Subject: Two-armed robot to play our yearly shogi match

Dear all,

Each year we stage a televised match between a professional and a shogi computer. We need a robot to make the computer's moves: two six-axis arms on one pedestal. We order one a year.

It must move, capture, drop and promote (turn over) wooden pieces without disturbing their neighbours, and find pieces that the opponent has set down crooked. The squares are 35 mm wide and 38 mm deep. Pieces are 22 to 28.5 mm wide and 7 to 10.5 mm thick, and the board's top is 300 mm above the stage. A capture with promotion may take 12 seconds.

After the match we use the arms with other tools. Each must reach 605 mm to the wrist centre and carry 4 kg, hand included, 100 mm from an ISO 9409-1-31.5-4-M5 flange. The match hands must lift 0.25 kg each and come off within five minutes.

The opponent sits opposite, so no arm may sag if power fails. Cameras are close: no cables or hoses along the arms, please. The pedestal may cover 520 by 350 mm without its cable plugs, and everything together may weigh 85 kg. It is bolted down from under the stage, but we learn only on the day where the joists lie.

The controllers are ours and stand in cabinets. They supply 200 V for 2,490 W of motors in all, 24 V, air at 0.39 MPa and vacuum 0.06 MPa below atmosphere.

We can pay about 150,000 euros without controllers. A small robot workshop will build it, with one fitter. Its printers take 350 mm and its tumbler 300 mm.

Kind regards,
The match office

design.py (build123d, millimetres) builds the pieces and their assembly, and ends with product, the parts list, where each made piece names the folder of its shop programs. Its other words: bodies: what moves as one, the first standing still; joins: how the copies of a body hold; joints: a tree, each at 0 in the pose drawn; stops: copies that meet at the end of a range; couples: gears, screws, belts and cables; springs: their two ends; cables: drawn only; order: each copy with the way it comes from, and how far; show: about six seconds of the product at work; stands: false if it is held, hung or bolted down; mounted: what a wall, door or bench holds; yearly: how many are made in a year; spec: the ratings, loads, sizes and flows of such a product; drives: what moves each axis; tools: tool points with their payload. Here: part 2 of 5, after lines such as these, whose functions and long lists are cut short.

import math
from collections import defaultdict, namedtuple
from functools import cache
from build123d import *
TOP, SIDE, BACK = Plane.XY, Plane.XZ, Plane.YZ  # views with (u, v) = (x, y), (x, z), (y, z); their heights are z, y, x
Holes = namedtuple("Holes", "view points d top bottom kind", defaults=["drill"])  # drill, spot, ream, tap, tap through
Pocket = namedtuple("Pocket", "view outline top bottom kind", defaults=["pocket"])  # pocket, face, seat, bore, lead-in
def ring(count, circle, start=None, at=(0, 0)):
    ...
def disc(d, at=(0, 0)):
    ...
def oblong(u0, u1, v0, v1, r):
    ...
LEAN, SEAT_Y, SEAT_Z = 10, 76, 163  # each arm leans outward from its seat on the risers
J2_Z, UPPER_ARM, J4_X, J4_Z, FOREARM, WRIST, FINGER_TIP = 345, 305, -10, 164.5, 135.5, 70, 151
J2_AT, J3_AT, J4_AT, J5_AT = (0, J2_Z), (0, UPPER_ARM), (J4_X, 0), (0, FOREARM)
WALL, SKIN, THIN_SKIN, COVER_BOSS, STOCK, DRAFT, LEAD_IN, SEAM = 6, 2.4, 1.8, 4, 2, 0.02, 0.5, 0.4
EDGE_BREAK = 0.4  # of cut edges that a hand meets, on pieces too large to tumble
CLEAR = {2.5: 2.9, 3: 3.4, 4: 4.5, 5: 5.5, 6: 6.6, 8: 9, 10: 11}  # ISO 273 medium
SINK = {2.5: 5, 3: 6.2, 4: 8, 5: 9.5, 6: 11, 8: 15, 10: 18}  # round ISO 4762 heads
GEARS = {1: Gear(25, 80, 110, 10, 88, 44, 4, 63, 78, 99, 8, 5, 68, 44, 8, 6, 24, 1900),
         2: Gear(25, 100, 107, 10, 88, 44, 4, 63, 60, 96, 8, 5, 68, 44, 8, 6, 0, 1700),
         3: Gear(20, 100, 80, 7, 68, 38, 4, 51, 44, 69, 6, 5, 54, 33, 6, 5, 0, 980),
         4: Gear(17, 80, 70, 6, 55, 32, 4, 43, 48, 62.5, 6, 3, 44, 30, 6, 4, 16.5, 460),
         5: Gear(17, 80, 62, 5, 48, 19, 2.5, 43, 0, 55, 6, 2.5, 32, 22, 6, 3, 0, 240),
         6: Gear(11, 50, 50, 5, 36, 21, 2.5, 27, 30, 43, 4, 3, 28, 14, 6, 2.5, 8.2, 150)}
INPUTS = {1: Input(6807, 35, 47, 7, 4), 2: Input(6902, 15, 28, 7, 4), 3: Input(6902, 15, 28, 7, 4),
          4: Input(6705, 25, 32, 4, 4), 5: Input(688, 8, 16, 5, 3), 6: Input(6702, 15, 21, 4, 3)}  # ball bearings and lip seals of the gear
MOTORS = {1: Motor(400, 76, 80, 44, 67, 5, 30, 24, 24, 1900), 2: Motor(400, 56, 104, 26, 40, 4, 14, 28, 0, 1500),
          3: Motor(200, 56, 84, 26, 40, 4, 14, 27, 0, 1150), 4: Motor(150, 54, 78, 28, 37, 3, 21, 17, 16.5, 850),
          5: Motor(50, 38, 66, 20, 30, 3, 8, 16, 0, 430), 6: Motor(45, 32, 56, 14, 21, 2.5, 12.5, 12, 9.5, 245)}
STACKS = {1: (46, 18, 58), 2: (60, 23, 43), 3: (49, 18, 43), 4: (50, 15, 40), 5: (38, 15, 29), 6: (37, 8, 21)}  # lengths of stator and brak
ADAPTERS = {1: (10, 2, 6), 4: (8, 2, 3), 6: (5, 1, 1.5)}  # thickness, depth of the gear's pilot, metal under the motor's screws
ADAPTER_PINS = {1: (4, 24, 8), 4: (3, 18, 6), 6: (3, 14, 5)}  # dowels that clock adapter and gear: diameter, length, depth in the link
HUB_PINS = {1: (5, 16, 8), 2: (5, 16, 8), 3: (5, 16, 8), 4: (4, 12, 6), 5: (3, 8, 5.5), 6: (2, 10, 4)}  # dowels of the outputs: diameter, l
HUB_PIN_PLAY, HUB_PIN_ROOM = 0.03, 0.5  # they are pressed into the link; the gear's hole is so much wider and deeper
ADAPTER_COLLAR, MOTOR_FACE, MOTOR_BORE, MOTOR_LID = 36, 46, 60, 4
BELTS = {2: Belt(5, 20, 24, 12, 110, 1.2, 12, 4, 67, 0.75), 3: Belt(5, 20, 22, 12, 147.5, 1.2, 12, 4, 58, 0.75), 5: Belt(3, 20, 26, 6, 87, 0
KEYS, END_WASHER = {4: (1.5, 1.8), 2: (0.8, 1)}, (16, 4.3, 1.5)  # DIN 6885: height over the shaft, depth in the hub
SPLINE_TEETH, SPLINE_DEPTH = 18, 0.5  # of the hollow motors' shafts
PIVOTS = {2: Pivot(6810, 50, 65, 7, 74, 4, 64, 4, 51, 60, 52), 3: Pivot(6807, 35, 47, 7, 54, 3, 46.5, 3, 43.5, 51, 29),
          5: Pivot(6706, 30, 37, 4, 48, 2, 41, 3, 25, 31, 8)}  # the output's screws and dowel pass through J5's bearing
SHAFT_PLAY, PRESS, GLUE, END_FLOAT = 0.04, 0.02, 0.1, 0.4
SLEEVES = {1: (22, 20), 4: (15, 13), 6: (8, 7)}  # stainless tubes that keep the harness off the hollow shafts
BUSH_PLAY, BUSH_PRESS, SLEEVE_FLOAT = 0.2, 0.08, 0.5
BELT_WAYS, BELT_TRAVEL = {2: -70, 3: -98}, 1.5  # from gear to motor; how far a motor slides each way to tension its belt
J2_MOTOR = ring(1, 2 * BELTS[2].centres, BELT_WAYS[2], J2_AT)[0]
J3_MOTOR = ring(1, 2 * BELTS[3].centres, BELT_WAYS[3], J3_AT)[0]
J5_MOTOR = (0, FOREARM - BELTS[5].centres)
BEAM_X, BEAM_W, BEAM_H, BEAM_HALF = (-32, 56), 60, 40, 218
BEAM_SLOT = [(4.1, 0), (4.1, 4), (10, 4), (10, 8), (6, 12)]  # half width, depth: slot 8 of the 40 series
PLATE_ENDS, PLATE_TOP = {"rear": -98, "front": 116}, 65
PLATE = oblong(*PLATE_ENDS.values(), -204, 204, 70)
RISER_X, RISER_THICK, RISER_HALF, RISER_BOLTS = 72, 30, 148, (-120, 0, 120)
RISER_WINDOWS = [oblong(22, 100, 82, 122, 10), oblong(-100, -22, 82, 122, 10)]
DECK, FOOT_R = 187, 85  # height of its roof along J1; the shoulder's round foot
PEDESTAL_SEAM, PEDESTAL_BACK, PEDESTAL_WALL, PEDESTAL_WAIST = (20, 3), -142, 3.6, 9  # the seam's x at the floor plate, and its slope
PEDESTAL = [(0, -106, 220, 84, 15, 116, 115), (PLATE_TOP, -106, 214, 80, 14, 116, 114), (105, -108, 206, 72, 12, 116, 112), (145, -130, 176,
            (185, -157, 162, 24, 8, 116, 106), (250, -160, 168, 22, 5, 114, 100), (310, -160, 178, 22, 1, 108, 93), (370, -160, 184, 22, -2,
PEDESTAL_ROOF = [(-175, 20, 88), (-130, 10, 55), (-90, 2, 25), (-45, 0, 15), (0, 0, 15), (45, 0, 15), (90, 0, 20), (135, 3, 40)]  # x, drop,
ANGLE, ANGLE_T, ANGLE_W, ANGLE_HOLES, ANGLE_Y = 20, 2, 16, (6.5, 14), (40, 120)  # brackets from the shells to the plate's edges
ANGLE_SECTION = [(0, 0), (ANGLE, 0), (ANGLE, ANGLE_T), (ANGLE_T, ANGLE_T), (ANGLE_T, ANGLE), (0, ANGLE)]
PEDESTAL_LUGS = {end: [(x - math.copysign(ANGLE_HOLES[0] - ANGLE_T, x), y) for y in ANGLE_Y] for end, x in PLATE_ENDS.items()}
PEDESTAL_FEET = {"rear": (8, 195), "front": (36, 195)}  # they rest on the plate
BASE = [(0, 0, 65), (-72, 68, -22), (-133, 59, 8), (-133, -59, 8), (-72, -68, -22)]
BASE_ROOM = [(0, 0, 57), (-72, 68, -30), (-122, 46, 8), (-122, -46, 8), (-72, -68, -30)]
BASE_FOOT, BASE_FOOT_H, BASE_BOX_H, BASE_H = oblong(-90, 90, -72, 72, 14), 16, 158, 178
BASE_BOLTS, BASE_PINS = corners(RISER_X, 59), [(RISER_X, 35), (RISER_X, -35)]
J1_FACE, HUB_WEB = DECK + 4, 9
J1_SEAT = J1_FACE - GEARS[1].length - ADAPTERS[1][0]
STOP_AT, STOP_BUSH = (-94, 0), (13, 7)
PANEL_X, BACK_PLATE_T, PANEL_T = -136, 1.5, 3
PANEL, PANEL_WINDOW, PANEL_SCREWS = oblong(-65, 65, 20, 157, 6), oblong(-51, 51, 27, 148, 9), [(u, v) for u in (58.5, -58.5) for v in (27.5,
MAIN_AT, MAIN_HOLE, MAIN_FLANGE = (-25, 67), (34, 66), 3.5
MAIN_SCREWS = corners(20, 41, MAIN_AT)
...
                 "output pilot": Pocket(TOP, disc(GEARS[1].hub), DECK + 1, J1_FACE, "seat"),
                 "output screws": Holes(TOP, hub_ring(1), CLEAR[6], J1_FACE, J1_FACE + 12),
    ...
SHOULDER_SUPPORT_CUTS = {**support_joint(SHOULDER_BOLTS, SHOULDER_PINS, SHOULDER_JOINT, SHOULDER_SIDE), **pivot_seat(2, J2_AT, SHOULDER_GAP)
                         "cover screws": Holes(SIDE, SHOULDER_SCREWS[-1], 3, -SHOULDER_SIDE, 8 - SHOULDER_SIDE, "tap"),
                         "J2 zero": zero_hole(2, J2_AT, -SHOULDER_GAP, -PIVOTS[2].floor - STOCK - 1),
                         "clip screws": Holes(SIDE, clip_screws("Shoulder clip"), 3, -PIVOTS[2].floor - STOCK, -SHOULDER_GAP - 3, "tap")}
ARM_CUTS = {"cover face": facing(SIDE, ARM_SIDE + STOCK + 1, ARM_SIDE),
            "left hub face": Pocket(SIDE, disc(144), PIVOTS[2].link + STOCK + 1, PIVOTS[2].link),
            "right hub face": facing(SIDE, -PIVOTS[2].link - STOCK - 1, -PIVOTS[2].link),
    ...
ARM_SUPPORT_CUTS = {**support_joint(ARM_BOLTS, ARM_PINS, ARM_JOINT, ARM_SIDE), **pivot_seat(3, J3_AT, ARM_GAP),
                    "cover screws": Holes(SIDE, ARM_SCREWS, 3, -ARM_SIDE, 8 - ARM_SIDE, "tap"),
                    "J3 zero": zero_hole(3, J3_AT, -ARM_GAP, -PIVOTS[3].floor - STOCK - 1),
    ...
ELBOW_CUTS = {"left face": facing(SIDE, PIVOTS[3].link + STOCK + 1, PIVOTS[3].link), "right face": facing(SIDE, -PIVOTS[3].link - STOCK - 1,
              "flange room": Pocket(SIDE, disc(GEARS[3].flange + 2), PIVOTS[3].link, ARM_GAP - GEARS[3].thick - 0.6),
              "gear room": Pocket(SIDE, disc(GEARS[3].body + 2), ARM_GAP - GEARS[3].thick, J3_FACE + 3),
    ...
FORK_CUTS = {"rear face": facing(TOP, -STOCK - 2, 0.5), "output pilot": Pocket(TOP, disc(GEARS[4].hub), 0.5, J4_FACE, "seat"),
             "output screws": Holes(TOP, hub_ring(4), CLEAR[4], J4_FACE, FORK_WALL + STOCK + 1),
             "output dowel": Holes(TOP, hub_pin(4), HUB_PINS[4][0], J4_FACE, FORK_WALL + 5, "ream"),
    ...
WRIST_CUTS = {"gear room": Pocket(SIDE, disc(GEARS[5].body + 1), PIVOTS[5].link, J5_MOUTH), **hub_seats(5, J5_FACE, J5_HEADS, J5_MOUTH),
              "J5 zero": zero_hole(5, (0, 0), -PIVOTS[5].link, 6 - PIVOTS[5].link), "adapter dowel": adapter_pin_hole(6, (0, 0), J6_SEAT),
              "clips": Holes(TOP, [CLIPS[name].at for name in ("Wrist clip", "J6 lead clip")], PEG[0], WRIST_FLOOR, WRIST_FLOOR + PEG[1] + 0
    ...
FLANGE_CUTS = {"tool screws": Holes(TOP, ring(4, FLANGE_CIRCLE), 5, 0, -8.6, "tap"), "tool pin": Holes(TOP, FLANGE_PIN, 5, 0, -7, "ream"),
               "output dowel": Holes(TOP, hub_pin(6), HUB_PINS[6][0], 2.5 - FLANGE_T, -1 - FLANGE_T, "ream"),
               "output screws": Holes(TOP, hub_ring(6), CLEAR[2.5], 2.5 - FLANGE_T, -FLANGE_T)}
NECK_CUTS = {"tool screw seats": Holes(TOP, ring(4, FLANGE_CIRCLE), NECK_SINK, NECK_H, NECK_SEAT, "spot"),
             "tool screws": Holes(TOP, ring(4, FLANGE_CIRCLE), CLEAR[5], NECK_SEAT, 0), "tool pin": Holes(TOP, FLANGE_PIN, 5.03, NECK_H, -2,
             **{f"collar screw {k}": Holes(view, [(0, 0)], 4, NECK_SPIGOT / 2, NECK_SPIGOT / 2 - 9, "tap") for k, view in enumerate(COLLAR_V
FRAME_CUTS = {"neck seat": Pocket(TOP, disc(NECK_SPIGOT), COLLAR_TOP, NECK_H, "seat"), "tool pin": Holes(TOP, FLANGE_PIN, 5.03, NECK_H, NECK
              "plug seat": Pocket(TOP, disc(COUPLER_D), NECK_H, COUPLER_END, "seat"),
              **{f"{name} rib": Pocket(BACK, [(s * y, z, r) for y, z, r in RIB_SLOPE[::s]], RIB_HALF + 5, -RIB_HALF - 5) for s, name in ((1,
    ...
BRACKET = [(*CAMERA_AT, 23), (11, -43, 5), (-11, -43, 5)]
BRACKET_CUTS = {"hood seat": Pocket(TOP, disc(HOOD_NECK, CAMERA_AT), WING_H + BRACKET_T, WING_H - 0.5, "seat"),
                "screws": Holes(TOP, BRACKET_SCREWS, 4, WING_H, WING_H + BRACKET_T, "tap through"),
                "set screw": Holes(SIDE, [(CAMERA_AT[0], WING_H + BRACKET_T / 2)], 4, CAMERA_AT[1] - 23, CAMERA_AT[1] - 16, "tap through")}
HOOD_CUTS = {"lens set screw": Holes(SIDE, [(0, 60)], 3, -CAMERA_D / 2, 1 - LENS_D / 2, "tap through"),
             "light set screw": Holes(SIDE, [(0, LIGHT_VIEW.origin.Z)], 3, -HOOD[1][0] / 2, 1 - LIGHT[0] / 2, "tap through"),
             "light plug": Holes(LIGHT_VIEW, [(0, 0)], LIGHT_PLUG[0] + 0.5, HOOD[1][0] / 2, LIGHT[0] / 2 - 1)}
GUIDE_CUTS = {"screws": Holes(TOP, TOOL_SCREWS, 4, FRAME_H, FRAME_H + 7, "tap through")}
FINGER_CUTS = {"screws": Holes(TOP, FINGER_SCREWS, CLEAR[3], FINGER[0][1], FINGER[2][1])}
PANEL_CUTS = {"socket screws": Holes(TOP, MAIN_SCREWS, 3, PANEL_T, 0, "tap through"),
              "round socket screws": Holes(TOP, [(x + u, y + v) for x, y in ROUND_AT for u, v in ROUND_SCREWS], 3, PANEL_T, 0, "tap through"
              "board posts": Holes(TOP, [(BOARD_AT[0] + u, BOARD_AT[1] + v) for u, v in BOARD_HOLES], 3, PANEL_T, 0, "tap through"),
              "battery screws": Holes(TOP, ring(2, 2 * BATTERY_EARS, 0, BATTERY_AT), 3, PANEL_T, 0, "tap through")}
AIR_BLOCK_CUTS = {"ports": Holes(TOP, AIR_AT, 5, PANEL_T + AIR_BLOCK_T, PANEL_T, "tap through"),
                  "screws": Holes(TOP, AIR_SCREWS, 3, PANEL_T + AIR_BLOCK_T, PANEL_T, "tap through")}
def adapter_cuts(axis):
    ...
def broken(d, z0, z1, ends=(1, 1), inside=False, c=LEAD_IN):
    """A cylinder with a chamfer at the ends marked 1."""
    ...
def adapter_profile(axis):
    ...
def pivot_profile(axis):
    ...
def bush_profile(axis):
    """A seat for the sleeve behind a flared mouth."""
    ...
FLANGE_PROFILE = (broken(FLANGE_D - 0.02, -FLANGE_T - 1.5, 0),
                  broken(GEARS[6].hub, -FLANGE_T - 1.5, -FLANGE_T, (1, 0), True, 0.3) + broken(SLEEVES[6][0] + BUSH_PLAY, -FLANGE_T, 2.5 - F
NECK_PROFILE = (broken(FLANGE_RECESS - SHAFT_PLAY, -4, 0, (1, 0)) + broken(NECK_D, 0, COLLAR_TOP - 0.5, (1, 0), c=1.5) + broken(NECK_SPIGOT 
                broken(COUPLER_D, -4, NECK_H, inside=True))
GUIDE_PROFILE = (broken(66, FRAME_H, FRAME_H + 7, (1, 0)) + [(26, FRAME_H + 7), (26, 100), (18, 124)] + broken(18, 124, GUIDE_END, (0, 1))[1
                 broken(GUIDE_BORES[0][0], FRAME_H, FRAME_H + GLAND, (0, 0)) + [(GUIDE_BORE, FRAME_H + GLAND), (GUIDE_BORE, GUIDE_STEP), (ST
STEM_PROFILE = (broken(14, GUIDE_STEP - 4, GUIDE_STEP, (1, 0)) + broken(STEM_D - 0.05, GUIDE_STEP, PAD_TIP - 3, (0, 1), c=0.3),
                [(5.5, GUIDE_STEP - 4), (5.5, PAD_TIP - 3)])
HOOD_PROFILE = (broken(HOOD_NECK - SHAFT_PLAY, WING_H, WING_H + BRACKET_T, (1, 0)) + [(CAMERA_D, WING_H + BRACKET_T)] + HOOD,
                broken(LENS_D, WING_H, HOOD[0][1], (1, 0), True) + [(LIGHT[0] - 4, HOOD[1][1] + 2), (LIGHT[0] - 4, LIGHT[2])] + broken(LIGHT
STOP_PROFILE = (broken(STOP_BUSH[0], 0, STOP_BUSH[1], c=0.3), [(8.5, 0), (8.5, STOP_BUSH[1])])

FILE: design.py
# ================================================================ sketch and feature helpers
def level(view, height):
    return view.offset(-height if view is SIDE else height)


def spot(view, point, height):
    return level(view, height).from_local_coords((*point, 0))


def path(outline, inset=0):
    """The arcs and tangents of an outline."""
    circles = [(Vector(u, v), r - inset) for u, v, r in outline]
    if len(circles) == 1:
        return [Edge.make_circle(circles[0][1], Plane(circles[0][0]))]
    pairs = list(zip(circles, circles[1:] + circles[:1]))
    ways = [math.atan2((b - a).Y, (b - a).X) + math.asin((ra - rb) / (b - a).length) for (a, ra), (b, rb) in pairs]
    edges = []
    for (here, there), come, go in zip(pairs, ways[-1:] + ways, ways):
        sweep = (go - come) % math.tau if here[1] > 0 else -((come - go) % math.tau)
        a, b, c, d = (centre + Vector(math.sin(t), -math.cos(t)) * r for (centre, r), t in ((here, come), (here, come + sweep / 2), (here, go), (there, go)))
        edges += [Edge.make_three_point_arc(a, b, c), Edge.make_line(c, d)]
    return edges


def wrap(outline, inset=0):
    return Face(Wire(path(outline, inset)))


def slab(view, outline, a, b, inset=0):
    """An outline extruded from height a to b."""
    return Solid.extrude(level(view, a) * wrap(outline, inset), level(view, b).origin - level(view, a).origin)


def eased(rows, count):
    """Rows at even steps of their first size, on curves that don't overshoot."""
    rates = [[(v - u) / (b[0] - a[0]) for u, v in zip(a, b)] for a, b in zip(rows, rows[1:])]
    slopes = [rates[0], *([2 * p * q / (p + q) if p * q > 0 else 0 for p, q in zip(a, b)] for a, b in zip(rates, rates[1:])), rates[-1]]
    for i in range(count):
        at = rows[0][0] + (rows[-1][0] - rows[0][0]) * i / (count - 1)
        k = sum(row[0] <= at for row in rows[1:-1])
        h = rows[k + 1][0] - rows[k][0]
        t = (at - rows[k][0]) / h
        yield [a + (b - a) * t * t * (3 - 2 * t) + h * t * (1 - t) * ((1 - t) * p - t * q) for a, b, p, q in zip(rows[k], rows[k + 1], slopes[k], slopes[k + 1])]


def crowned(view, outline, crown, ruled=False):
    """An outline lofted through a list of (height, inset)."""
    with BuildPart() as body:
        loft([level(view, height) * wrap(outline, inset) for height, inset in crown], ruled=ruled)
    return body.part


def drafted(view, outline, a, b, parting=0, inset=0, draft=DRAFT):
    """An outline from height a to b that narrows away from the parting."""
    heights = [a, parting, b] if min(a, b) < parting < max(a, b) else [a, b]
    return crowned(view, outline, [(h, inset + draft * abs(h - parting)) for h in heights], ruled=True)


def quarter(height, reach, full=2, steps=6):
    """A rounded shoulder as (height, inset) pairs; full: 2 for an ellipse, more for a squarer one."""
    turns = [math.radians(84 * k / steps) for k in range(steps + 1)]
    size = [(math.sin(t) ** full + math.cos(t) ** full) ** (-1 / full) for t in turns]
    return [(height * s * math.sin(t) / (size[-1] * math.sin(turns[-1])), reach * (1 - s * math.cos(t)) / (1 - size[-1] * math.cos(turns[-1]))) for s, t in zip(size, turns)]


def turned(profile):
    """A list of (diameter, z), revolved about z."""
    with BuildPart() as body:
        with BuildSketch(Plane.XZ):
            Polygon(*dict.fromkeys((d / 2, z) for d, z in profile), align=None)
        revolve(axis=Axis.Z)
    return body.part


def block(x0, x1, y0, y1, z0, z1):
    return Solid.make_box(x1 - x0, y1 - y0, z1 - z0, Plane((x0, y0, z0)))


def posts(view, points, d, a, b):
    return [slab(view, disc(d, p), a, b) for p in points]


def cut(*bodies):
    add(list(bodies), mode=Mode.SUBTRACT)


def trough(outline, half, radius):
    """The gap between two cheeks, filleted into both."""
    with BuildPart() as gap:
        add(slab(SIDE, outline, -half, half))
        fillet(gap.faces().filter_by(Axis.Y).edges(), radius)
    return gap.part


def tube(outside, inside, z0, z1):
    return turned([(inside, z0), (outside, z0), (outside, z1), (inside, z1)])


def machine(cuts):
    """Cuts a piece's faces, pockets, seats and holes from the part being built."""
    for f in cuts.values():
        if isinstance(f, Pocket) and f.kind in ("seat", "lead-in"):
            (u, v, r), = f.outline
            mouth, floor = spot(f.view, (u, v), f.top), spot(f.view, (u, v), f.bottom)
            depth = (floor - mouth).length
            cut(Plane(mouth, z_dir=floor - mouth) * turned([(0, 0), *broken(2 * r, 0, depth, (1, 0), True), (0, depth)]))
        elif isinstance(f, Pocket):
            cut(slab(f.view, f.outline, f.top, f.bottom))
    cut(*[hole for f in cuts.values() if isinstance(f, Holes) for hole in posts(f.view, f.points, f.d, f.top, f.bottom)])


def turned_piece(profile, cuts=None):
    with BuildPart() as piece:
        add(turned(profile[0] + profile[1][::-1]))
        if cuts:
            machine(cuts)
    return piece.part


def arm_seat(side):
    """Where an arm stands: side -1 is the right one, 1 the left."""
    return Pos(0, side * SEAT_Y, SEAT_Z) * Rot(-side * LEAN, 0, 0)


# ================================================================ outer bodies
@cache
def pedestal_body(wall=0):
    """Two lobes under the arms and a box for the panels, under a roof that is square to both J1 axes: its left half, or the room inside."""
    ridge = SEAT_Z + DECK / math.cos(math.radians(LEAN)) + SEAT_Y * math.tan(math.radians(LEAN))
    plans, arches = [], []
    for z, back, half, corner, x, y, r in eased(PEDESTAL, 16):
        waist = (x + r - PEDESTAL_WAIST + 300, 0, -300)
        outline = [(x, y, r), (back + corner, half - corner, corner), (back + corner, corner - half, corner), (x, -y, r), waist]
        edges = path(outline, wall)
        rim = Wire([edges[3].trim(0.5, 1), *edges[4:], *edges[:3], edges[3].trim(0, 0.5)])
        rim = Edge.make_spline([rim @ (k / 56) for k in range(56)], periodic=True, parameters=list(range(57)))
        plans.append(level(TOP, z) * Face(Wire(rim)))
    for x, drop, crown in PEDESTAL_ROOF:
        arch = [(y, ridge - drop - wall - math.hypot(y, crown) * math.tan(math.radians(LEAN))) for y in range(-260, 261, 20)]
        arches.append(level(BACK, x) * Face(Wire([Edge.make_spline(arch), *Wire.make_polygon([arch[-1], (260, 0), (-260, 0), arch[0]], close=False).edges()])))
    with BuildPart() as body:
        loft(plans)
        loft(arches, mode=Mode.INTERSECT)
        if not wall:
            add(block(PEDESTAL_BACK, 200, GLUE / 2, 300, PLATE_TOP, 400), mode=Mode.INTERSECT)
            fillet(max((e for e in body.edges() if e.bounding_box().min.Z > SEAT_Z), key=lambda e: e.length), 5)
    return body.part


def pocket_under(outline, screws, floor, seat, rim=4.5):
    """The cast hollow under a cover, with a boss for each of its screws."""
    top = seat + math.copysign(STOCK + 1, seat)
    with BuildPart() as room:
        add(drafted(SIDE, outline, floor, top, top, rim, 2 * DRAFT))
        cut(*[drafted(SIDE, disc(9, p), floor, top, floor, draft=2 * DRAFT) for p in screws])
    return room.part


@cache
def shoulder_body():
    """Two round-headed cheeks that flare into the round foot."""
    with BuildPart() as body:
        with BuildSketch(Plane.XZ):
            with BuildLine():
                ThreePointArc(*FOOT_FLARE)
                Polyline(FOOT_FLARE[-1], (115, 430), (0, 430), (0, DECK - 8), (FOOT_R, DECK - 8), FOOT_FLARE[0])
            make_face()
        revolve(axis=Axis.Z)
        add(drafted(SIDE, SHOULDER, -100, 100), mode=Mode.INTERSECT)
        add(drafted(SIDE, oblong(-150, 150, DECK - STOCK - 1, 450, 10), -100, 100), mode=Mode.INTERSECT)
        fillet([e for e in body.edges().filter_by(GeomType.BSPLINE) if e.bounding_box().min.Z < FOOT_FLARE[1][1] < e.bounding_box().max.Z], 6)
    return body.part


@cache
def saddle():
    return trough(SADDLE, SHOULDER_GAP + 0.5, 8)


def hump(height):
    """The saddle's slope and its round top over the J2 motor, in the cap's frame."""
    return slab(SIDE, [(0, 0, height), (-100, 0, height)], -SHOULDER_GAP, SHOULDER_GAP)


def over_cap_seat(inset=0):
    """The room over the cap's seat, which bends over the hump and so runs all round the way to J1's screws."""
    with BuildPart() as room:
        add(slab(TOP, CAP, 0, CAP_TOP + 6, inset))
        cut(hump(CAP_SEAT))
        add([slab(TOP, disc(CAP_BOSS, p), CAP_FOOT, CAP_TOP, inset - SEAM) for p in CAP_SCREWS])
    return room.part


@cache
def shoulder_outside():
    with BuildPart() as body:
        add(shoulder_body())
        add(drafted(SIDE, [(*J2_MOTOR, 33), (37, 300, 30.5)], 1, SHOULDER_SIDE + 4))  # room for the J2 pulley
        cut(drafted(SIDE, oblong(-120, 120, SHOULDER_STEP - 2, 450, 5), SHOULDER_SIDE + STOCK, 110, 110))
        cut(drafted(SIDE, oblong(-120, 120, SHOULDER_STEP - 2, 450, 5), SHOULDER_JOINT - STOCK, -110, -110))
        add([drafted(SIDE, FOOT_BOSS, s * 78, s * (FOOT_R + 4), s * 78, 0.5, 3 * DRAFT) for s in (-1, 1)])
        add(drafted(SIDE, STOP_LUG, -7, 7, draft=2 * DRAFT))
    return body.part


@cache
def shoulder_hollows():
    with BuildPart() as gap:
        add(saddle())
        cut(slab(SIDE, disc(GEARS[2].flange + 6, J2_AT), SHOULDER_GAP - STOCK, 60))
    with BuildPart() as room:
        add(slab(SIDE, SHOULDER_ROOM, SHOULDER_JOINT + 13, 44))
        add(slab(SIDE, disc(MOTOR_BORE - STOCK, J2_MOTOR), SHOULDER_JOINT - 4, SHOULDER_GAP - STOCK))
        add(slab(SIDE, [(-8, 227, 12), (20, 228, 12)], SHOULDER_JOINT - 4, 0))
        add(slab(TOP, disc(60), J1_FACE + 11, 285))
        cut(*posts(CAP_VIEW, CAP_SCREWS, CAP_BOSS, CAP_FOOT - 11, CAP_SEAT))
    return [gap.part, room.part, CAP_VIEW * over_cap_seat(),
            pocket_under(SHOULDER_COVERS[1], SHOULDER_SCREWS[1], PIVOTS[2].floor + STOCK, SHOULDER_SIDE)]


@cache
def shoulder_support_outside():
    with BuildPart() as body:
        add(shoulder_body())
        add(drafted(SIDE, oblong(-120, 120, SHOULDER_STEP + SEAM, 450, 5), SHOULDER_JOINT + STOCK, -SHOULDER_SIDE - STOCK, SHOULDER_JOINT + STOCK), mode=Mode.INTERSECT)
        cut(pocket_under(SHOULDER_COVERS[-1], SHOULDER_SCREWS[-1], -PIVOTS[2].floor - STOCK, -SHOULDER_SIDE))
    return body.part


@cache
def shoulder_support_hollows():
    with BuildPart() as room:  # for the motor's tail and the harness
        add(drafted(SIDE, disc(51, J2_MOTOR), SHOULDER_JOINT + 16, -55, SHOULDER_JOINT + 16))
        for window in ([(-8, 229, 12.5), (17, 231, 10)], disc(38, (27, 244))):
            add(drafted(SIDE, window, SHOULDER_JOINT + 16, -PIVOTS[2].floor - STOCK - 1, SHOULDER_JOINT + 16))
    return [saddle(), room.part]


def arm_edge(way):
    """What rounds the left flank's rear (way 1) or front edge (-1)."""
    with BuildPart() as corner:
        for z, x, y in ARM_EDGES[way]:
            with BuildSketch(level(TOP, z)):
                with BuildLine():
                    a, b = (x - 2.5 * way, y - 13), (x + 13 * way, y + 2.5)
                    ThreePointArc(a, (x + 2.3 * way, y - 2.3), b)
                    Polyline(b, (b[0], y + 9), (x - 9 * way, y + 9), (x - 9 * way, a[1]), a)
                make_face()
        loft()
    return corner.part


@cache
def arm_body():
    """A bowed link whose flanks draw in toward the J2 hub."""
    with BuildPart() as relief:
        with BuildSketch(Plane.YZ):
            with BuildLine():
                ThreePointArc(*ARM_FLANK)
                Polyline(ARM_FLANK[-1], (90, ARM_FLANK[-1][1]), (90, -90), (ARM_FLANK[0][0], -90), ARM_FLANK[0])
            make_face()
        extrude(amount=100, both=True)
        cut(Rot(-90, 0, 0) * turned([(0, 30), (2 * ARM[0][2] + 9, 30), (2 * ARM[0][2] + 1, PIVOTS[2].link + STOCK), (0, PIVOTS[2].link + STOCK)]))
    with BuildPart() as body:
        add(drafted(SIDE, ARM, -ARM_SIDE - STOCK, ARM_SIDE + STOCK))
        for tool in (relief.part, arm_edge(1), arm_edge(-1)):
            cut(tool, tool.mirror(Plane.XZ))
    return body.part


@cache
def scoop():
    return trough(SCOOP, ARM_GAP + 1, 20)


@cache
def upper_arm_outside():
    with BuildPart() as body:
        add(arm_body())
        cut(drafted(SIDE, oblong(-120, 120, ARM_STEP + 1, 400, 5), ARM_JOINT - STOCK, -80, -80))
    return body.part


@cache
def upper_arm_hollows():
    with BuildPart() as gap:
        add(scoop())
        cut(slab(SIDE, disc(GEARS[3].flange + 6, J3_AT), ARM_GAP - STOCK, 60))
    with BuildPart() as room:
        add(slab(SIDE, ARM_ROOM, ARM_JOINT + 3, 36))
        cut(slab(SIDE, disc(130), J2_FACE - HUB_WEB - STOCK, 60))
        add([slab(SIDE, [(-24, 102, 26), (*J3_MOTOR, 30)], ARM_JOINT - 4, 0), slab(SIDE, disc(MOTORS[3].d + 2 * BELT_TRAVEL + 6, J3_MOTOR), 0, ARM_GAP - STOCK)])
        add(slab(SIDE, [(1, 0, 58), (-22, 95, 27)], ARM_JOINT + 3, J2_FACE - HUB_WEB - STOCK))
        add(slab(SIDE, disc(104), -41, -20))
        add(slab(SIDE, disc(PIVOTS[2].outside - 9), -PIVOTS[2].link - 4, -20))
        cut(*posts(SIDE, [p for p, _ in ARM_BOLTS] + ARM_PINS[:1], 17, -60, -19))
        add([slab(BACK, HATCH_WINDOW, HATCH_SEAT - 1, -45), slab(BACK, HATCH, HATCH_SEAT - 30, HATCH_SEAT)])
    return [gap.part, room.part, drafted(SIDE, disc(119), J2_FACE + 3, PIVOTS[2].link + 4, PIVOTS[2].link + 4, draft=2 * DRAFT),
            drafted(SIDE, disc(ARM_DISH[0]), ARM_DISH[1], J2_FACE + 4, J2_FACE + 4, draft=2 * DRAFT), pocket_under(ARM_COVER, ARM_SCREWS, PIVOTS[3].floor + STOCK, ARM_SIDE)]


@cache
def upper_arm_support_outside():
    with BuildPart() as body:
        add(arm_body())
        add(drafted(SIDE, oblong(-120, 120, ARM_STEP + SEAM, 400, 5), ARM_JOINT + STOCK, -80, ARM_JOINT + STOCK), mode=Mode.INTERSECT)
        cut(pocket_under(ARM_COVER, ARM_SCREWS, -PIVOTS[3].floor - STOCK, -ARM_SIDE))
        add(drafted(SIDE, valve_outline(0.5, 5), -PIVOTS[3].floor, VALVE_SEAT - STOCK, -PIVOTS[3].floor, draft=2 * DRAFT))
    return body.part


@cache
def upper_arm_support_hollows():
    with BuildPart() as room:  # for the motor's tail and the harness
        add(drafted(SIDE, [(-22, 137, 21), (*J3_MOTOR, 28)], ARM_JOINT + 16, -PIVOTS[3].floor - STOCK - 0.5, ARM_JOINT + 16))
        add(drafted(SIDE, oblong(-50, 3, 92, 135, 10), ARM_JOINT + 16, -44.5, ARM_JOINT + 16))
    return [scoop(), room.part]


@cache
def elbow_body(wall=0):
    half = [(h, inset + wall) for h, inset in quarter(ELBOW_CROWN[0] - wall, ELBOW_CROWN[1] - wall / 2, 2.7, 7)]
    return crowned(SIDE, ELBOW, [(-h, inset) for h, inset in half[:0:-1]] + half)


@cache
def elbow_housing_outside():
    with BuildPart() as body:
        add(elbow_body())
        add(drafted(SIDE, oblong(-90, 90, -90, J4_Z + STOCK + 0.5, 5), -50, 50), mode=Mode.INTERSECT)
        add([drafted(SIDE, disc(ELBOW_HUB), s * 20, s * (PIVOTS[3].link + STOCK)) for s in (-1, 1)])
        add(crowned(BACK, ELBOW_PAD, [(-46, -6), (-51.5, 1)], ruled=True))
    return body.part


@cache
def elbow_housing_hollows():
    with BuildPart() as room:
        add(elbow_body(WALL - 1))
        add(block(-90, 90, ELBOW_WALL, 50, ELBOW_BACK + 8, J4_SEAT - 12), mode=Mode.INTERSECT)
        cut(slab(SIDE, disc(GEARS[3].body + 16), J3_FACE - 3, 60), slab(SIDE, disc(GEARS[3].hub + 12), J3_FACE - 6 - STOCK, J3_FACE))
        cut(slab(SIDE, ELBOW_WEB, J3_FACE - 3, 60), slab(SIDE, disc(ELBOW_HUB), ARM_GAP - GEARS[3].thick - WALL, 60))
        add(slab(TOP, disc(MOTORS[4].d - 4, J4_AT), 100, J4_Z))
        add(slab(TOP, disc(GEARS[4].flange - 5, J4_AT), J4_SEAT + STOCK, J4_Z + 5))
        add(slab(SIDE, disc(PIVOTS[3].outside - 9), -PIVOTS[3].link - 4, -20))
    return [room.part, drafted(SIDE, disc(GEARS[3].body - 2), J3_FACE + 3 + STOCK, 48, 48, draft=2 * DRAFT)]


@cache
def forearm_outside():
    with BuildPart() as body:
        add(crowned(SIDE, FORK, FORK_CROWN))
        add(drafted(SIDE, oblong(-90, 90, -STOCK - 0.5, 250, 5), -50, 50), mode=Mode.INTERSECT)
    return body.part


@cache
def forearm_hollows():
    with BuildPart() as room:
        add(slab(SIDE, FORK_ROOM, -FORK_SIDE - 4, FORK_SIDE + 4))
        cut(*[slab(SIDE, oblong(*sorted((x, 3 * x)), J5_MOTOR[1] - MOTOR_PLATE[1] / 2, FORK_ROOT, 3), LEDGE_Y, 60) for x in LEDGES])
        cut(slab(SIDE, SOCKET_BOSS, -60, SOCKET_SEAT_Y + 10))
    return [slab(BACK, oblong(-FORK_GAP, FORK_GAP, FORK_ROOT, 200, 5), -60, 60), room.part]


def notches(view, screws, size, outline, a, b, wall=0):
    """Seats for screw heads that run out to the nearest edge of an outline."""
    rim, r = Wire(path(outline)), SINK[size] / 2 + 0.15 + wall
    return [slab(view, [(*p, r), (*tuple(rim.closest_points(p)[0])[:2], r)], a, b) for p in screws]


def cover(outline, crown, seat, screws, size=3, skin=SKIN, inset=0, under=COVER_BOSS, end=None):
    """A crowned cover on the face y = seat, with a boss and a sunk head at each screw; end: a plane that closes it short."""
    s = math.copysign(1, seat)

    def dome(wall):
        sunk = 0.5 * bool(wall)
        return crowned(SIDE, outline, [(seat + s * (h - sunk), inset + i + wall) for h, i in quarter(crown[0] - wall + sunk, crown[1] - wall, 2.4)])
    with BuildPart() as room:
        add(dome(skin))
        if end:
            split(bisect_by=end.offset(skin))
        cut(*notches(SIDE, screws, size, outline, seat - s, seat + s * 20, 1.5))
    with BuildPart() as shell:
        add(dome(0))
        if end:
            split(bisect_by=end)
        cut(room.part)
        cut(*posts(SIDE, screws, CLEAR[size], seat - s, seat + s * 20))
        if end:
            cut(*notches(SIDE, screws, size, outline, seat + s * under, seat + s * 20))
        else:
            cut(*posts(SIDE, screws, SINK[size] + 0.3, seat + s * under, seat + s * 20))
            walls = [f for f in shell.faces().filter_by(GeomType.CYLINDER) if abs(f.bounding_box().center().Y - seat) > under + f.bounding_box().size.Y / 2 - 0.1]
            fillet([e for f in walls for e in f.edges() if abs(e.center().Y - seat) > under + 0.1 and e.geom_type != GeomType.LINE], 0.4)
    return shell.part


def shroud_body(wall=0):
    with BuildPart() as body:
        loft([level(TOP, z) * wrap(oblong(-x, x, -y, y, r), wall) for z, x, y, r in eased(SHROUD, 7)])
    return body.part


# ================================================================ made pieces: pedestal
def beam_section():
    """Outline and voids of the floor beam, with a T-slot above and below."""
    top = [(u, BEAM_H - deep) for u, deep in BEAM_SLOT] + [(-u, BEAM_H - deep) for u, deep in BEAM_SLOT[::-1]]
    half = [(BEAM_W / 2 - 2, 0), (BEAM_W / 2, 2), (BEAM_W / 2, BEAM_H - 2), (BEAM_W / 2 - 2, BEAM_H), *top]
    void = [(13, 3), (27, 3), (27, 18.5), (7, 18.5), (7, 15), (13, 9)]
    voids = [[(s * u, BEAM_H / 2 + t * (v - BEAM_H / 2)) for u, v in void] for s in (-1, 1) for t in (-1, 1)]
    return half + [(-u, BEAM_H - v) for u, v in half], voids + [ring(12, 8, at=(0, BEAM_H / 2))]


def make_floor_beam():
    outline, voids = beam_section()
    with BuildPart() as beam:
        with BuildSketch(SIDE):
            Polygon(*outline, align=None)
            for void in voids:
                Polygon(*void, align=None, mode=Mode.SUBTRACT)
        extrude(amount=BEAM_HALF, both=True)
    return beam.part


def make_floor_plate():
    with BuildPart() as plate:
        add(slab(TOP, PLATE, BEAM_H, PLATE_TOP))
        chamfer(plate.faces().filter_by(Axis.Z).edges(), EDGE_BREAK)
        machine(PLATE_CUTS)
    return plate.part


def riser_outline():
    slope = math.tan(math.radians(LEAN))
    eaves = SEAT_Z - (RISER_HALF - SEAT_Y) * slope
    return [(-RISER_HALF, PLATE_TOP), (RISER_HALF, PLATE_TOP), (RISER_HALF, eaves), (0, SEAT_Z + SEAT_Y * slope), (-RISER_HALF, eaves)]


def riser_cuts():
    cuts = {f"window {k}": Pocket(BACK, window, RISER_THICK / 2, -RISER_THICK / 2 - 0.5) for k, window in enumerate(RISER_WINDOWS, 1)}
    cuts["plate bolts"] = Holes(TOP, [(0, y) for y in RISER_BOLTS], 10, PLATE_TOP, PLATE_TOP + 27, "tap")
    for side, name in ((-1, "right"), (1, "left")):
        cuts[f"{name} foot bolts"] = Holes(Plane(arm_seat(side)), [(0, y) for x, y in BASE_BOLTS if x > 0], 10, 0, -26, "tap")
        cuts[f"{name} pins"] = Holes(Plane(arm_seat(side)), [(0, y) for _, y in BASE_PINS], 6, 0, -12, "ream")
    return cuts


def make_riser():
    with BuildPart() as riser:
        with BuildSketch(BACK):
            Polygon(*riser_outline(), align=None)
        extrude(amount=RISER_THICK / 2, both=True)
        machine(riser_cuts())
    return riser.part

@cache
def pedestal_quarter(end):
    """The left part of the front or rear shell."""
    # each shell is two prints glued at the middle
    seam = Plane((PEDESTAL_SEAM[0], 0, PLATE_TOP), z_dir=(1, 0, math.tan(math.radians(PEDESTAL_SEAM[1]))))
    way = 1 if end == "front" else -1
    with BuildPart() as room:
        add(pedestal_body(PEDESTAL_WALL))
        if end == "rear":  # a square lip round the panels
            split(bisect_by=level(BACK, PEDESTAL_BACK + 1.5))
            extrude(room.faces().sort_by(Axis.X)[0], amount=5)
        cut(*[slab(TOP, [(x, y, 5.5), (1.4 * x, 1.25 * y, 12)], PLATE_TOP - 9, PLATE_TOP + 14) for x, y in [*PEDESTAL_LUGS[end], PEDESTAL_FEET[end]]])
    with BuildPart() as shell:
        add(pedestal_body())
        split(bisect_by=seam.offset(way * SEAM), keep=Keep.TOP if way > 0 else Keep.BOTTOM)
        cut(room.part)
        deck = Plane(arm_seat(1))
        cut(slab(deck, disc(2 * FOOT_R - 14), BASE_BOX_H, DECK + 9), slab(deck, disc(STOP_BUSH[0] + 2, STOP_AT), BASE_BOX_H, DECK + 9))
        cut(*posts(TOP, PEDESTAL_LUGS[end], 5, PLATE_TOP - 1, PLATE_TOP + 11))
    return shell.part


def make_front_shell_left():
    return pedestal_quarter("front")


def make_front_shell_right():
    return mirror(pedestal_quarter("front"), Plane.XZ)


def make_rear_shell_left():
    return pedestal_quarter("rear")


def make_rear_shell_right():
    return mirror(pedestal_quarter("rear"), Plane.XZ)


def make_shell_bracket():
    with BuildPart() as bracket:
        with BuildSketch(SIDE):
            Polygon(*ANGLE_SECTION, align=None)
        extrude(amount=ANGLE_W / 2, both=True)
        machine(ANGLE_CUTS)
    return bracket.part


def make_back_plate():
    """Closes the pedestal between the two panels; it lies flat, with the pedestal's y and z as x and y."""
    seats = [Pos(side * SEAT_Y, SEAT_Z) * Rot(0, 0, -side * LEAN) for side in (-1, 1)]
    outline = [(*tuple((seats[k] * Pos(*PANEL[c][:2])).position)[:2], PANEL[c][2]) for k, c in ((1, 0), (1, 1), (0, 0), (0, 1), (0, 2), (1, 3))]
    with BuildPart() as plate:
        with BuildSketch():
            add(wrap(outline))
            with Locations(*seats):
                add(wrap(PANEL_WINDOW), mode=Mode.SUBTRACT)
                with Locations(*PANEL_SCREWS, *MAIN_SCREWS[2:]):
                    Circle(2.5, mode=Mode.SUBTRACT)
        extrude(amount=BACK_PLATE_T)
    return plate.part


def panel_blank():
    with BuildSketch() as blank:
        add(wrap(PANEL))
        with Locations(MAIN_AT):
            RectangleRounded(*MAIN_HOLE, 2, mode=Mode.SUBTRACT)
        with Locations(*ROUND_AT):
            Circle(ROUND_HOLE / 2, mode=Mode.SUBTRACT)
        with Locations(*PANEL_SCREWS, EARTH_STUD):
            Circle(CLEAR[4] / 2, mode=Mode.SUBTRACT)
        add(wrap([(*AIR_AT[k], FITTING[0] / 2 + 0.3) for k in (0, -1)]), mode=Mode.SUBTRACT)
        with Locations(*AIR_SCREWS):
            Circle(CLEAR[3] / 2, mode=Mode.SUBTRACT)
    return blank.sketch


def make_connector_panel():
    with BuildPart() as panel:
        extrude(panel_blank(), amount=PANEL_T)
        machine(PANEL_CUTS)
    return panel.part


def make_air_block():
    with BuildPart() as ports:
        add(slab(TOP, AIR_BLOCK, PANEL_T, PANEL_T + AIR_BLOCK_T))
        machine(AIR_BLOCK_CUTS)
    return ports.part


def make_junction_board():
    with BuildPart() as board:
        with BuildSketch():
            Rectangle(*BOARD)
            with Locations(*BOARD_HOLES):
                Circle(1.6, mode=Mode.SUBTRACT)
        extrude(amount=BOARD_T)
    return board.part


# ================================================================ made pieces: links
@cache
def base_outside():
    with BuildPart() as body:
        add(drafted(TOP, BASE_FOOT, -STOCK, BASE_FOOT_H, BASE_FOOT_H))
        add(drafted(TOP, BASE, BASE_FOOT_H, BASE_BOX_H, BASE_FOOT_H))
        add(drafted(TOP, [(0, 0, 61.5), (-74, 32, -18), (*STOP_AT, 10), (-74, -32, -18)], BASE_BOX_H, BASE_H + STOCK, BASE_BOX_H))
    return body.part


@cache
def base_hollows():
    with BuildPart() as room:
        add(drafted(TOP, BASE_ROOM, BASE_FOOT_H + 7, BASE_BOX_H - 8, BASE_FOOT_H))
        add(drafted(TOP, oblong(-82, -20, -36, 36, 10), 9, 30, 30))
        cut(slab(TOP, disc(GEAR_BOSS), J1_SEAT - 16, BASE_H))
        add(turned([(0, -4), (106, -4), (106, 40), (82, 40), (82, J1_SEAT + STOCK), (105, J1_SEAT + STOCK), (105, BASE_H + 4), (0, BASE_H + 4)]))
    return [room.part]


def casting(outside, hollows, cuts):
    with BuildPart() as link:
        add(outside)
        for hollow in hollows:
            cut(hollow)
        machine(cuts)
    return link.part


def make_base():
    return casting(base_outside(), base_hollows(), BASE_CUTS)


def make_shoulder():
    return casting(shoulder_outside(), shoulder_hollows(), SHOULDER_CUTS)


def make_shoulder_support():
    return casting(shoulder_support_outside(), shoulder_support_hollows(), SHOULDER_SUPPORT_CUTS)


def make_upper_arm():
    return casting(upper_arm_outside(), upper_arm_hollows(), ARM_CUTS)


def make_upper_arm_support():
    return casting(upper_arm_support_outside(), upper_arm_support_hollows(), ARM_SUPPORT_CUTS)


def make_elbow_housing():
    return casting(elbow_housing_outside(), elbow_housing_hollows(), ELBOW_CUTS)


def make_forearm():
    return casting(forearm_outside(), forearm_hollows(), FORK_CUTS)


def wrist_outline():
    with BuildSketch() as outline:
        Circle(WRIST_R)
        with Locations((0, (J6_SEAT + WRIST_BACK) / 2)):
            Rectangle(3 * WRIST_R, J6_SEAT - WRIST_BACK, mode=Mode.INTERSECT)
    return outline.sketch


def make_wrist_housing():
    with BuildPart() as wrist:
        extrude(SIDE * wrist_outline(), amount=PIVOTS[5].link, both=True)
        machine(WRIST_CUTS)
    return wrist.part


def make_tool_flange():
    return turned_piece(FLANGE_PROFILE, FLANGE_CUTS)


# ================================================================ made pieces: covers
def make_shoulder_belt_cover():
    return cover(SHOULDER_COVERS[1], SHOULDER_CROWN, SHOULDER_SIDE, SHOULDER_SCREWS[1])


def make_shoulder_cable_cover():
    return cover(SHOULDER_COVERS[-1], SHOULDER_CROWN, -SHOULDER_SIDE, SHOULDER_SCREWS[-1])


def make_shoulder_cap():
    with BuildPart() as cap:
        add(over_cap_seat(SEAM))
        add(hump(CAP_TOP), mode=Mode.INTERSECT)
        flat, bend = cap.faces().sort_by(Axis.Z)[-1], cap.faces().filter_by(GeomType.CYLINDER).sort_by(SortBy.RADIUS)[-1]
        chamfer(set(flat.edges()) ^ set(bend.edges()), 0.6)
        cut(*posts(TOP, CAP_SCREWS, CLEAR[3], CAP_FOOT, CAP_TOP), *posts(TOP, CAP_SCREWS, SINK[3] + 0.3, CAP_SEAT, CAP_TOP))
    return cap.part


@cache
def make_upper_arm_belt_cover():
    return cover(ARM_COVER, ARM_CROWN, ARM_SIDE, ARM_SCREWS)


def make_upper_arm_cable_cover():
    return mirror(make_upper_arm_belt_cover(), Plane.XZ)


def make_upper_arm_hatch():
    with BuildPart() as hatch:
        add(slab(BACK, HATCH, -80, HATCH_SEAT, SEAM))
        add(slab(SIDE, ARM, -50, 50, SEAM), mode=Mode.INTERSECT)
        cut(*posts(BACK, HATCH_SCREWS, CLEAR[3], -80, HATCH_SEAT), *posts(BACK, HATCH_SCREWS, SINK[3] + 0.3, -80, HATCH_SEAT - 3))
    return hatch.part


def make_elbow_cover():
    with BuildPart() as shell:
        add(elbow_body())
        add(block(-60, 60, SEAM - ELBOW_COVER_HALF, ELBOW_COVER_HALF - SEAM, -70, ELBOW_BACK - 0.8), mode=Mode.INTERSECT)
        extrude(shell.faces().sort_by(Axis.Z)[-1], amount=0.8)
        cut(slab(TOP, oblong(-21, 23, -27, 25, 5), ELBOW_BACK, -70) & elbow_body(SKIN))  # room for J4's plugs
        cut(*posts(TOP, ELBOW_SCREWS, CLEAR[3], ELBOW_BACK, -70), *notches(TOP, ELBOW_SCREWS, 3, disc(2 * ELBOW_HUB), ELBOW_BACK - 3, -70))
    return shell.part


def make_forearm_cover():
    b = BELTS[5]
    over = b.y + b.width + b.room + 0.7
    with BuildPart() as shell:
        add(cover(FORK, FORK_COVER_CROWN, FORK_SIDE, FORK_SCREWS, 2.5, THIN_SKIN, 2.2, end=Plane((0, FORK_SIDE, 1), z_dir=(0, -0.45, 1))))
        add(crowned(SIDE, FORK_PANEL, [(FORK_SIDE + FORK_COVER_CROWN[0] + h, inset) for h, inset in FORK_PANEL_CROWN], ruled=True))
        cut(slab(SIDE, disc(GEARS[5].flange + 1, J5_AT), FORK_SIDE - 1, J5_SEAT + GEARS[5].thick + 0.5))
        cut(slab(SIDE, disc(pulley_d(5, b.large) + 5, J5_AT), b.y, over), slab(SIDE, disc(pulley_d(5, b.small) + 8, J5_MOTOR), b.y, over + b.flange))
        cut(*[slab(SIDE, oblong(*sorted((x - math.copysign(2.7, x), 2 * x)), -z, z + 2.7, 2.7), FORK_SIDE + COVER_BOSS, 2 * FORK_SIDE) for x, z in FORK_SCREWS[:2]])
    return shell.part


def make_wrist_cap():
    with BuildPart() as room:
        add(slab(TOP, WRIST_CAP_ROOM, WRIST_BACK, -WRIST_R))
        add(slab(SIDE, disc(2 * (WRIST_R - SKIN)), -30, 30), mode=Mode.INTERSECT)
    with BuildPart() as cap:
        add(slab(SIDE, disc(2 * WRIST_R), -PIVOTS[5].link, PIVOTS[5].link))
        fillet(cap.edges().filter_by(GeomType.CIRCLE), 3)
        add(block(-WRIST_CAP_HALF, WRIST_CAP_HALF, -30, 30, -2 * WRIST_R, WRIST_BACK), mode=Mode.INTERSECT)
        add(slab(TOP, WRIST_LID, WRIST_BACK, -2 * WRIST_R) & slab(SIDE, disc(2 * (WRIST_R + WRIST_LID_H)), -30, 30))
        cut(room.part, *posts(TOP, WRIST_SCREWS, CLEAR[3], WRIST_BACK, -WRIST_R))
        cut(*[Rot(0, 0, turn) * slab(TOP, WRIST_RECESS, WRIST_BACK - 3, -WRIST_R) for turn in (0, 180)])
    return cap.part


# ================================================================ made pieces: drives
def make_j1_motor_adapter():
    return turned_piece(adapter_profile(1), adapter_cuts(1))


def make_j4_motor_adapter():
    return turned_piece(adapter_profile(4), adapter_cuts(4))


def make_j6_motor_adapter():
    return turned_piece(adapter_profile(6), adapter_cuts(6))


def pivot_cuts(axis):
    p = PIVOTS[axis]
    return {"screws": Holes(TOP, ring(4, p.circle), CLEAR[p.screw], -p.thick, 0),
            "jacking threads": Holes(TOP, ring(2, p.circle, 0), p.screw, -p.thick, 0, "tap through")}


def make_j2_pivot():
    return turned_piece(pivot_profile(2), pivot_cuts(2))


def make_j3_pivot():
    return turned_piece(pivot_profile(3), pivot_cuts(3))


def make_j5_pivot():
    return turned_piece(pivot_profile(5), pivot_cuts(5))


def make_j5_motor_plate():
    with BuildPart() as plate:
        with BuildSketch():
            RectangleRounded(*MOTOR_PLATE)
            Circle(MOTORS[5].pilot / 2 + 0.15, mode=Mode.SUBTRACT)
            with Locations(*motor_ring(5)):
                Circle(CLEAR[3] / 2, mode=Mode.SUBTRACT)
            with Locations(*MOTOR_PLATE_SLOTS):
                SlotCenterToCenter(2 * MOTOR_PLATE_TRAVEL, CLEAR[3], rotation=90, mode=Mode.SUBTRACT)
        extrude(amount=MOTOR_PLATE_T)
    return plate.part


def sleeve_ends(axis):
    """From the motor's tail to the driven link, in that link's frame."""
    seat, front = {1: (J1_SEAT, J1_FACE + HUB_WEB), 4: (J4_SEAT - J4_Z, FORK_WALL), 6: (J6_SEAT - WRIST, 2.5 - FLANGE_T)}[axis]
    return seat - MOTORS[axis].length + SLEEVE_FLOAT, front


def make_j1_cable_sleeve():
    return tube(*SLEEVES[1], *sleeve_ends(1))


def make_j4_cable_sleeve():
    return tube(*SLEEVES[4], *sleeve_ends(4))


def make_j6_cable_sleeve():
    return tube(*SLEEVES[6], *sleeve_ends(6))


def make_j1_cable_bush():
    return turned_piece(bush_profile(1))


def make_j4_cable_bush():
    return turned_piece(bush_profile(4))


def make_j6_cable_bush():
    return turned_piece(bush_profile(6))


def make_stop_bush():
    return turned_piece(STOP_PROFILE)


# ================================================================ made pieces: hands
def make_hand_neck():
    return turned_piece(NECK_PROFILE, NECK_CUTS)


def collar_outline(blend=4.5, corner=3, ridge=14):
    """The collar with its two ribs, and a flat under each screw's head."""
    x = RIB_HALF + blend
    y = math.sqrt((COLLAR_R + blend + 0.1) ** 2 - x ** 2)
    rib = [(x, y, -blend), (RIB_HALF - corner, RIB_END - corner, corner), (corner - RIB_HALF, RIB_END - corner, corner), (-x, y, -blend)]
    flats = [(*ring(1, 2 * (COLLAR_R - ridge) / math.cos(math.radians(COLLAR_SPLAY)), 180 + k * COLLAR_SPLAY)[0], ridge) for k in (-2, 0, 2)]
    return [(0, 0, COLLAR_R), *rib, *flats, *[(-u, -v, r) for u, v, r in rib]]


def make_hand_frame():
    with BuildPart() as frame:
        add([slab(TOP, collar_outline(), COLLAR_TOP, NECK_H), slab(TOP, WING, NECK_H, WING_H), slab(TOP, FRAME, WING_H, FRAME_H)])
        machine(FRAME_CUTS)
    return frame.part


def shroud_half(way):
    """The rear (way 1) or front half, up to the seam down each side."""
    with BuildPart() as room:
        add(shroud_body(SKIN))
        cut(*[slab(TOP, [(x, y, 5), (1.6 * x, 1.6 * y, 9)], FRAME_H, FRAME_H + 12) for x, y in SHROUD_SCREWS if x * way > 0])
    with BuildPart() as shroud:
        add(shroud_body())
        cut(room.part)
        (z, x, y, r), (wide, high) = SHROUD[-1], SHROUD_ARCH
        cut(slab(TOP, oblong(-x, x, -y, y, r), z - 5, z, 1.5))
        cut(slab(SIDE, disc(wide, (0, z - high + wide / 2)), -50, 50))
        cut(*posts(TOP, SHROUD_SCREWS, 4, FRAME_H - 1, FRAME_H + 10))
        cut(slab(BACK, [(HAND_PORTS[0], 45, 8), (HAND_PORTS[0], 64, 8)], 33, 50))
        split(bisect_by=BACK.offset(way * SEAM / 2), keep=Keep.TOP if way > 0 else Keep.BOTTOM)
    return shroud.part


def make_hand_shroud():
    return shroud_half(1)


def make_hand_shroud_front():
    return shroud_half(-1)


def make_loop_cover():
    """Hides the air tubes behind the right hand; its top reaches under the heads of the rear shroud's screws."""
    start, end, half, foot = LOOP_COVER
    with BuildPart() as shell:
        add(slab(BACK, oblong(-half, half, WING_H - LOOP_EAR, foot, 4), start, end))
        cut(slab(BACK, oblong(SKIN - half, half - SKIN, WING_H, foot - SKIN, 1.6), start - 1, end - SKIN))
        cut(block(start - 1, FRAME_X + SEAM, -half - 1, half + 1, WING_H, foot + 1))
        cut(slab(TOP, WING, NECK_H, WING_H + 1, -SEAM))
        cut(Pos(0, 0, -SEAM) * shroud_body(-SEAM))
        cut(*posts(TOP, [p for p in SHROUD_SCREWS if p[0] > 0], CLEAR[3], WING_H - LOOP_EAR - 1, WING_H + 1))
    return shell.part


def finger_outline():
    with BuildSketch() as outline:
        Polygon(*FINGER, align=None)
        fillet([v for v in outline.vertices() if (round(v.X, 1), round(v.Y)) in (FINGER[3], FINGER[5])], 3)
    return outline.sketch


def make_finger():
    with BuildPart() as finger:
        extrude(BACK * finger_outline(), amount=FINGER_W / 2, both=True)
        machine(FINGER_CUTS)
    return finger.part


def make_stem_guide():
    return turned_piece(GUIDE_PROFILE, GUIDE_CUTS)


def make_suction_stem():
    return turned_piece(STEM_PROFILE)


def make_stem_spring():
    return tube(STEM_SPRING["outer"], STEM_SPRING["outer"] - 2 * STEM_SPRING["wire"], 0, STEM_SPRING["fitted_length"])


def make_camera_bracket():
    with BuildPart() as bracket:
        add(slab(TOP, BRACKET, WING_H, WING_H + BRACKET_T))
        machine(BRACKET_CUTS)
    return bracket.part


def make_camera_hood():
    return turned_piece(HOOD_PROFILE, HOOD_CUTS)


# ================================================================ bought parts
# Motors and reducers are built to the robot maker's order, near catalogue sizes.
CAP_HEADS = {2.5: (4.5, 2), 3: (5.5, 2.5), 4: (7, 3), 5: (8.5, 4), 6: (10, 5), 8: (13, 6), 10: (16, 8)}  # ISO 4762: head, key
BUTTON_HEADS = {3: (5.7, 1.65, 2), 4: (7.6, 2.2, 2.5), 5: (9.5, 2.75, 3)}  # ISO 7380: head, height, key


def hexagon(across, z0, z1):
    with BuildPart() as prism:
        with BuildSketch(level(TOP, z0)):
            RegularPolygon(across / 2, 6, major_radius=False)
        extrude(amount=z1 - z0)
    return prism.part


def make_screw(size, length):
    head, key = CAP_HEADS[size]
    with BuildPart() as screw:
        add(turned([(0, -length), (size, -length), (size, 0), (head, 0), (head, size), (0, size)]))
        cut(hexagon(key, size / 2, size))
    return screw.part


def make_button_screw(size, length):
    head, height, key = BUTTON_HEADS[size]
    with BuildPart() as screw:
        add(turned([(0, -length), (size, -length), (size, 0), (head, 0), (head, 0.4), (size, height), (0, height)]))
        cut(hexagon(key, 0.5, height))
    return screw.part


def make_set_screw(size, length):
    with BuildPart() as screw:
        add(slab(TOP, disc(size), -length, 0))
        cut(hexagon(size / 2, -2, 0))
    return screw.part


def make_slot_nut():
    with BuildPart() as nut:
        with BuildSketch(SIDE):
            Polygon((-9.5, 0), (-9.5, -3.5), (-5.5, -7.5), (5.5, -7.5), (9.5, -3.5), (9.5, 0), align=None)
        extrude(amount=11, both=True)
        Hole(4)
    return nut.part


def splined(d, z0, z1):
    tips, roots = (ring(4 * SPLINE_TEETH, size) for size in (d, d - 2 * SPLINE_DEPTH))
    with BuildPart() as shaft:
        with BuildSketch(level(TOP, z0)):
            Polygon(*[(tips if k % 4 < 2 else roots)[k] for k in range(len(tips))], align=None)
        extrude(amount=z1 - z0)
    return shaft.part


def pulley_seat(axis, length):
    """A shaft's end from its shoulder on, with the key toward +x; those of J2 and J3 are tapped for an end screw."""
    b = BELTS[axis]
    with BuildPart() as seat:
        add([turned([(0, 0), *broken(b.bore - PRESS, 0, length, (0, 1), c=0.3), (0, length)]), block(0, b.bore / 2 + KEYS[b.key][0], -b.key / 2, b.key / 2, 0.5, length - 0.8)])
        if axis != 5:
            cut(slab(TOP, disc(4), length - 11, length))
    return seat.part


def gear_seat(axis):
    """The z of the shoulder on a gear's input shaft, and of its end."""
    b, back = BELTS[axis], {2: SHOULDER_GAP, 3: ARM_GAP, 5: J5_SEAT + GEARS[5].thick}[axis]
    return back - b.y + b.room + b.flange, back - b.y - b.width - b.room + 0.5


def gear_stations(axis):
    """The z of a gear's lid (outside, inside), of the start of its cam, the end of its ring and the floor of its cup."""
    g, i = GEARS[axis], INPUTS[axis]
    back = 0.2 - ADAPTERS[axis][1] if g.bore else -6 * bool(g.pilot)
    inside = back + i.seal + i.width * (not g.bore)
    if axis == 5:  # flat: the lid's boss reaches into the cam
        return back, inside, 1.5, g.length - g.proud - 5, inside + 2.4
    return back, inside, inside + 0.3, inside + 0.3 + g.thick, g.length - 2.2 * g.hub_screw


def input_rings(axis):
    """The z of the ball bearings and of the lip seals on a gear's input shaft; a hollow one is sealed at both ends, and steadied by the motor's shaft."""
    i, (back, _, _, _, floor) = INPUTS[axis], gear_stations(axis)
    if GEARS[axis].bore:
        return [floor - i.seal - i.width], [back, floor - i.seal]
    return [back + i.seal, floor if axis == 5 else floor - i.width], [back]


def make_circular_spline(axis):
    """The rigid ring, with the lid that closes the grease room."""
    g, i, (back, inside, cam, end, _) = GEARS[axis], INPUTS[axis], gear_stations(axis)
    with BuildPart() as spline:
        add([tube(g.flange - SHAFT_PLAY, g.pitch, 0, g.thick), tube(g.body - SHAFT_PLAY, g.pitch, g.thick, end), tube(g.pitch, i.outside, 0, cam - 0.3)])
        add(turned([(i.outside, back), *broken(g.pilot - SHAFT_PLAY, back, 0, (1, 0), c=0.3), (i.outside, 0)]) if g.pilot else tube(i.outside + 4, i.outside, 0, inside))
        cut(*posts(TOP, gear_ring(axis), g.screw if axis in (2, 3) else CLEAR[g.screw], 0, g.thick))
        if axis == 5:
            cut(*posts(TOP, gear_ring(axis), SINK[g.screw], 0, g.screw))
        if axis in ADAPTERS:
            cut(*posts(TOP, adapter_pin(axis), ADAPTER_PINS[axis][0] + 0.03, 0, g.thick))
    return spline.part


def make_output_bearing(axis):
    g, start = GEARS[axis], gear_stations(axis)[3]
    end = g.length - g.proud
    return turned([(g.hub + 0.1, start), *broken(g.body - SHAFT_PLAY, start, end, (0, 1)), (g.hub + 5, end), (g.hub + 5, end - 2.5), (g.hub + 0.1, end - 2.5)])


def make_lip_seal(axis):
    g = GEARS[axis]
    return tube(g.hub + 5, g.hub, g.length - g.proud - 2.5, g.length - g.proud)


def make_input_bearing(axis):
    return tube(INPUTS[axis].outside, INPUTS[axis].shaft, 0, INPUTS[axis].width)


def make_input_seal(axis):
    return tube(INPUTS[axis].outside, INPUTS[axis].shaft, 0, INPUTS[axis].seal)


def make_flexspline(axis):
    g, i, (_, _, cam, end, floor), seat = GEARS[axis], INPUTS[axis], gear_stations(axis), input_rings(axis)[0][-1]
    step, (pin, _, deep) = end + math.copysign(0.3, g.hub - g.pitch), HUB_PINS[axis]
    with BuildPart() as cup:
        add(turned([(g.pitch - 2, cam), (g.pitch - 0.2, cam), (g.pitch - 0.2, step), *broken(g.hub - SHAFT_PLAY, step, g.length, (0, 1)),
                    (g.bore, g.length), (g.bore, floor), (g.pitch - 2, floor)]))
        if seat < floor:
            add(tube(i.outside + 3, i.outside, seat, floor))
        else:
            cut(slab(TOP, disc(i.outside), seat, seat + i.width))
        cut(*posts(TOP, hub_ring(axis), g.hub_screw, g.length - 2 * g.hub_screw, g.length), *posts(TOP, hub_pin(axis), pin + HUB_PIN_PLAY, g.length - deep - HUB_PIN_ROOM, g.length))
    return cup.part

def make_wave_generator(axis):
    g, m, i, (back, inside, start, _, floor) = GEARS[axis], MOTORS[axis], INPUTS[axis], gear_stations(axis)
    with BuildPart() as cam:
        with BuildSketch(level(TOP, start)):
            Ellipse(g.pitch / 2 - 1.1, g.pitch / 2 - 1.9)
        extrude(amount=g.thick)
        if axis == 5:
            add(slab(TOP, disc(i.outside + 9), start, floor - 0.3))
            cut(slab(TOP, disc(i.outside + 5), start, inside + 0.3))
        if axis in BELTS:
            shoulder, tip = gear_seat(axis)
            add(slab(TOP, disc(i.shaft - SHAFT_PLAY), shoulder, input_rings(axis)[0][-1] + i.width - 0.3))
            add(Pos(0, 0, shoulder) * Rot(180, 0, 0) * pulley_seat(axis, shoulder - tip))
        else:
            add(slab(TOP, disc(i.shaft - SHAFT_PLAY), back, floor - 0.3))
            cut(turned([(0, back), *broken(m.shaft - 1.2, back, floor, (1, 0), True, 1), (0, floor)]), splined(m.shaft, back, m.reach - ADAPTERS[axis][0] + 1))
    return cam.part


def motor_stations(axis):
    """Diameter of the rotor, and the z of the back of stator, brake and encoder."""
    m, (stator, brake, _) = MOTORS[axis], STACKS[axis]
    return round(0.56 * m.d), -stator, -stator - brake, -m.length


def brake_disc(axis):
    """The encoder's case closes the room that it runs in."""
    return min(motor_stations(axis)[0] + 4, STACKS[axis][2] - 3)


def encoder_disc(axis):
    return min(motor_stations(axis)[0], STACKS[axis][2] - 5)


def motor_plugs(axis):
    return "Motor plug" if axis < 4 else "Wrist motor plug", "Signal plug"


def motor_sockets(axis):
    """The power and encoder plug of a motor, and their places: z out of the socket, x along the lead."""
    return {name: Pos(x, y, -MOTORS[axis].length - proud) * Rot(0, 0, way) * Rot(180, 0, 0) for name, (x, y, way, proud) in zip(motor_plugs(axis), SOCKETS[axis])}


def plug_nose(name, tight=0):
    """One corner is cut off as the key."""
    u, v = ((size + tight) / 2 for size in PLUGS[name][1][:2])
    with BuildPart() as nose:
        with BuildSketch():
            Polygon((-u, -v), (u, -v), (u, v - 1.5), (u - 1.5, v), (-u, v), align=None)
        extrude(amount=-PLUGS[name][1][2])
    return nose.part


def cut_sockets(sockets):
    cut(*[place * plug_nose(name) for name, place in sockets.items()])
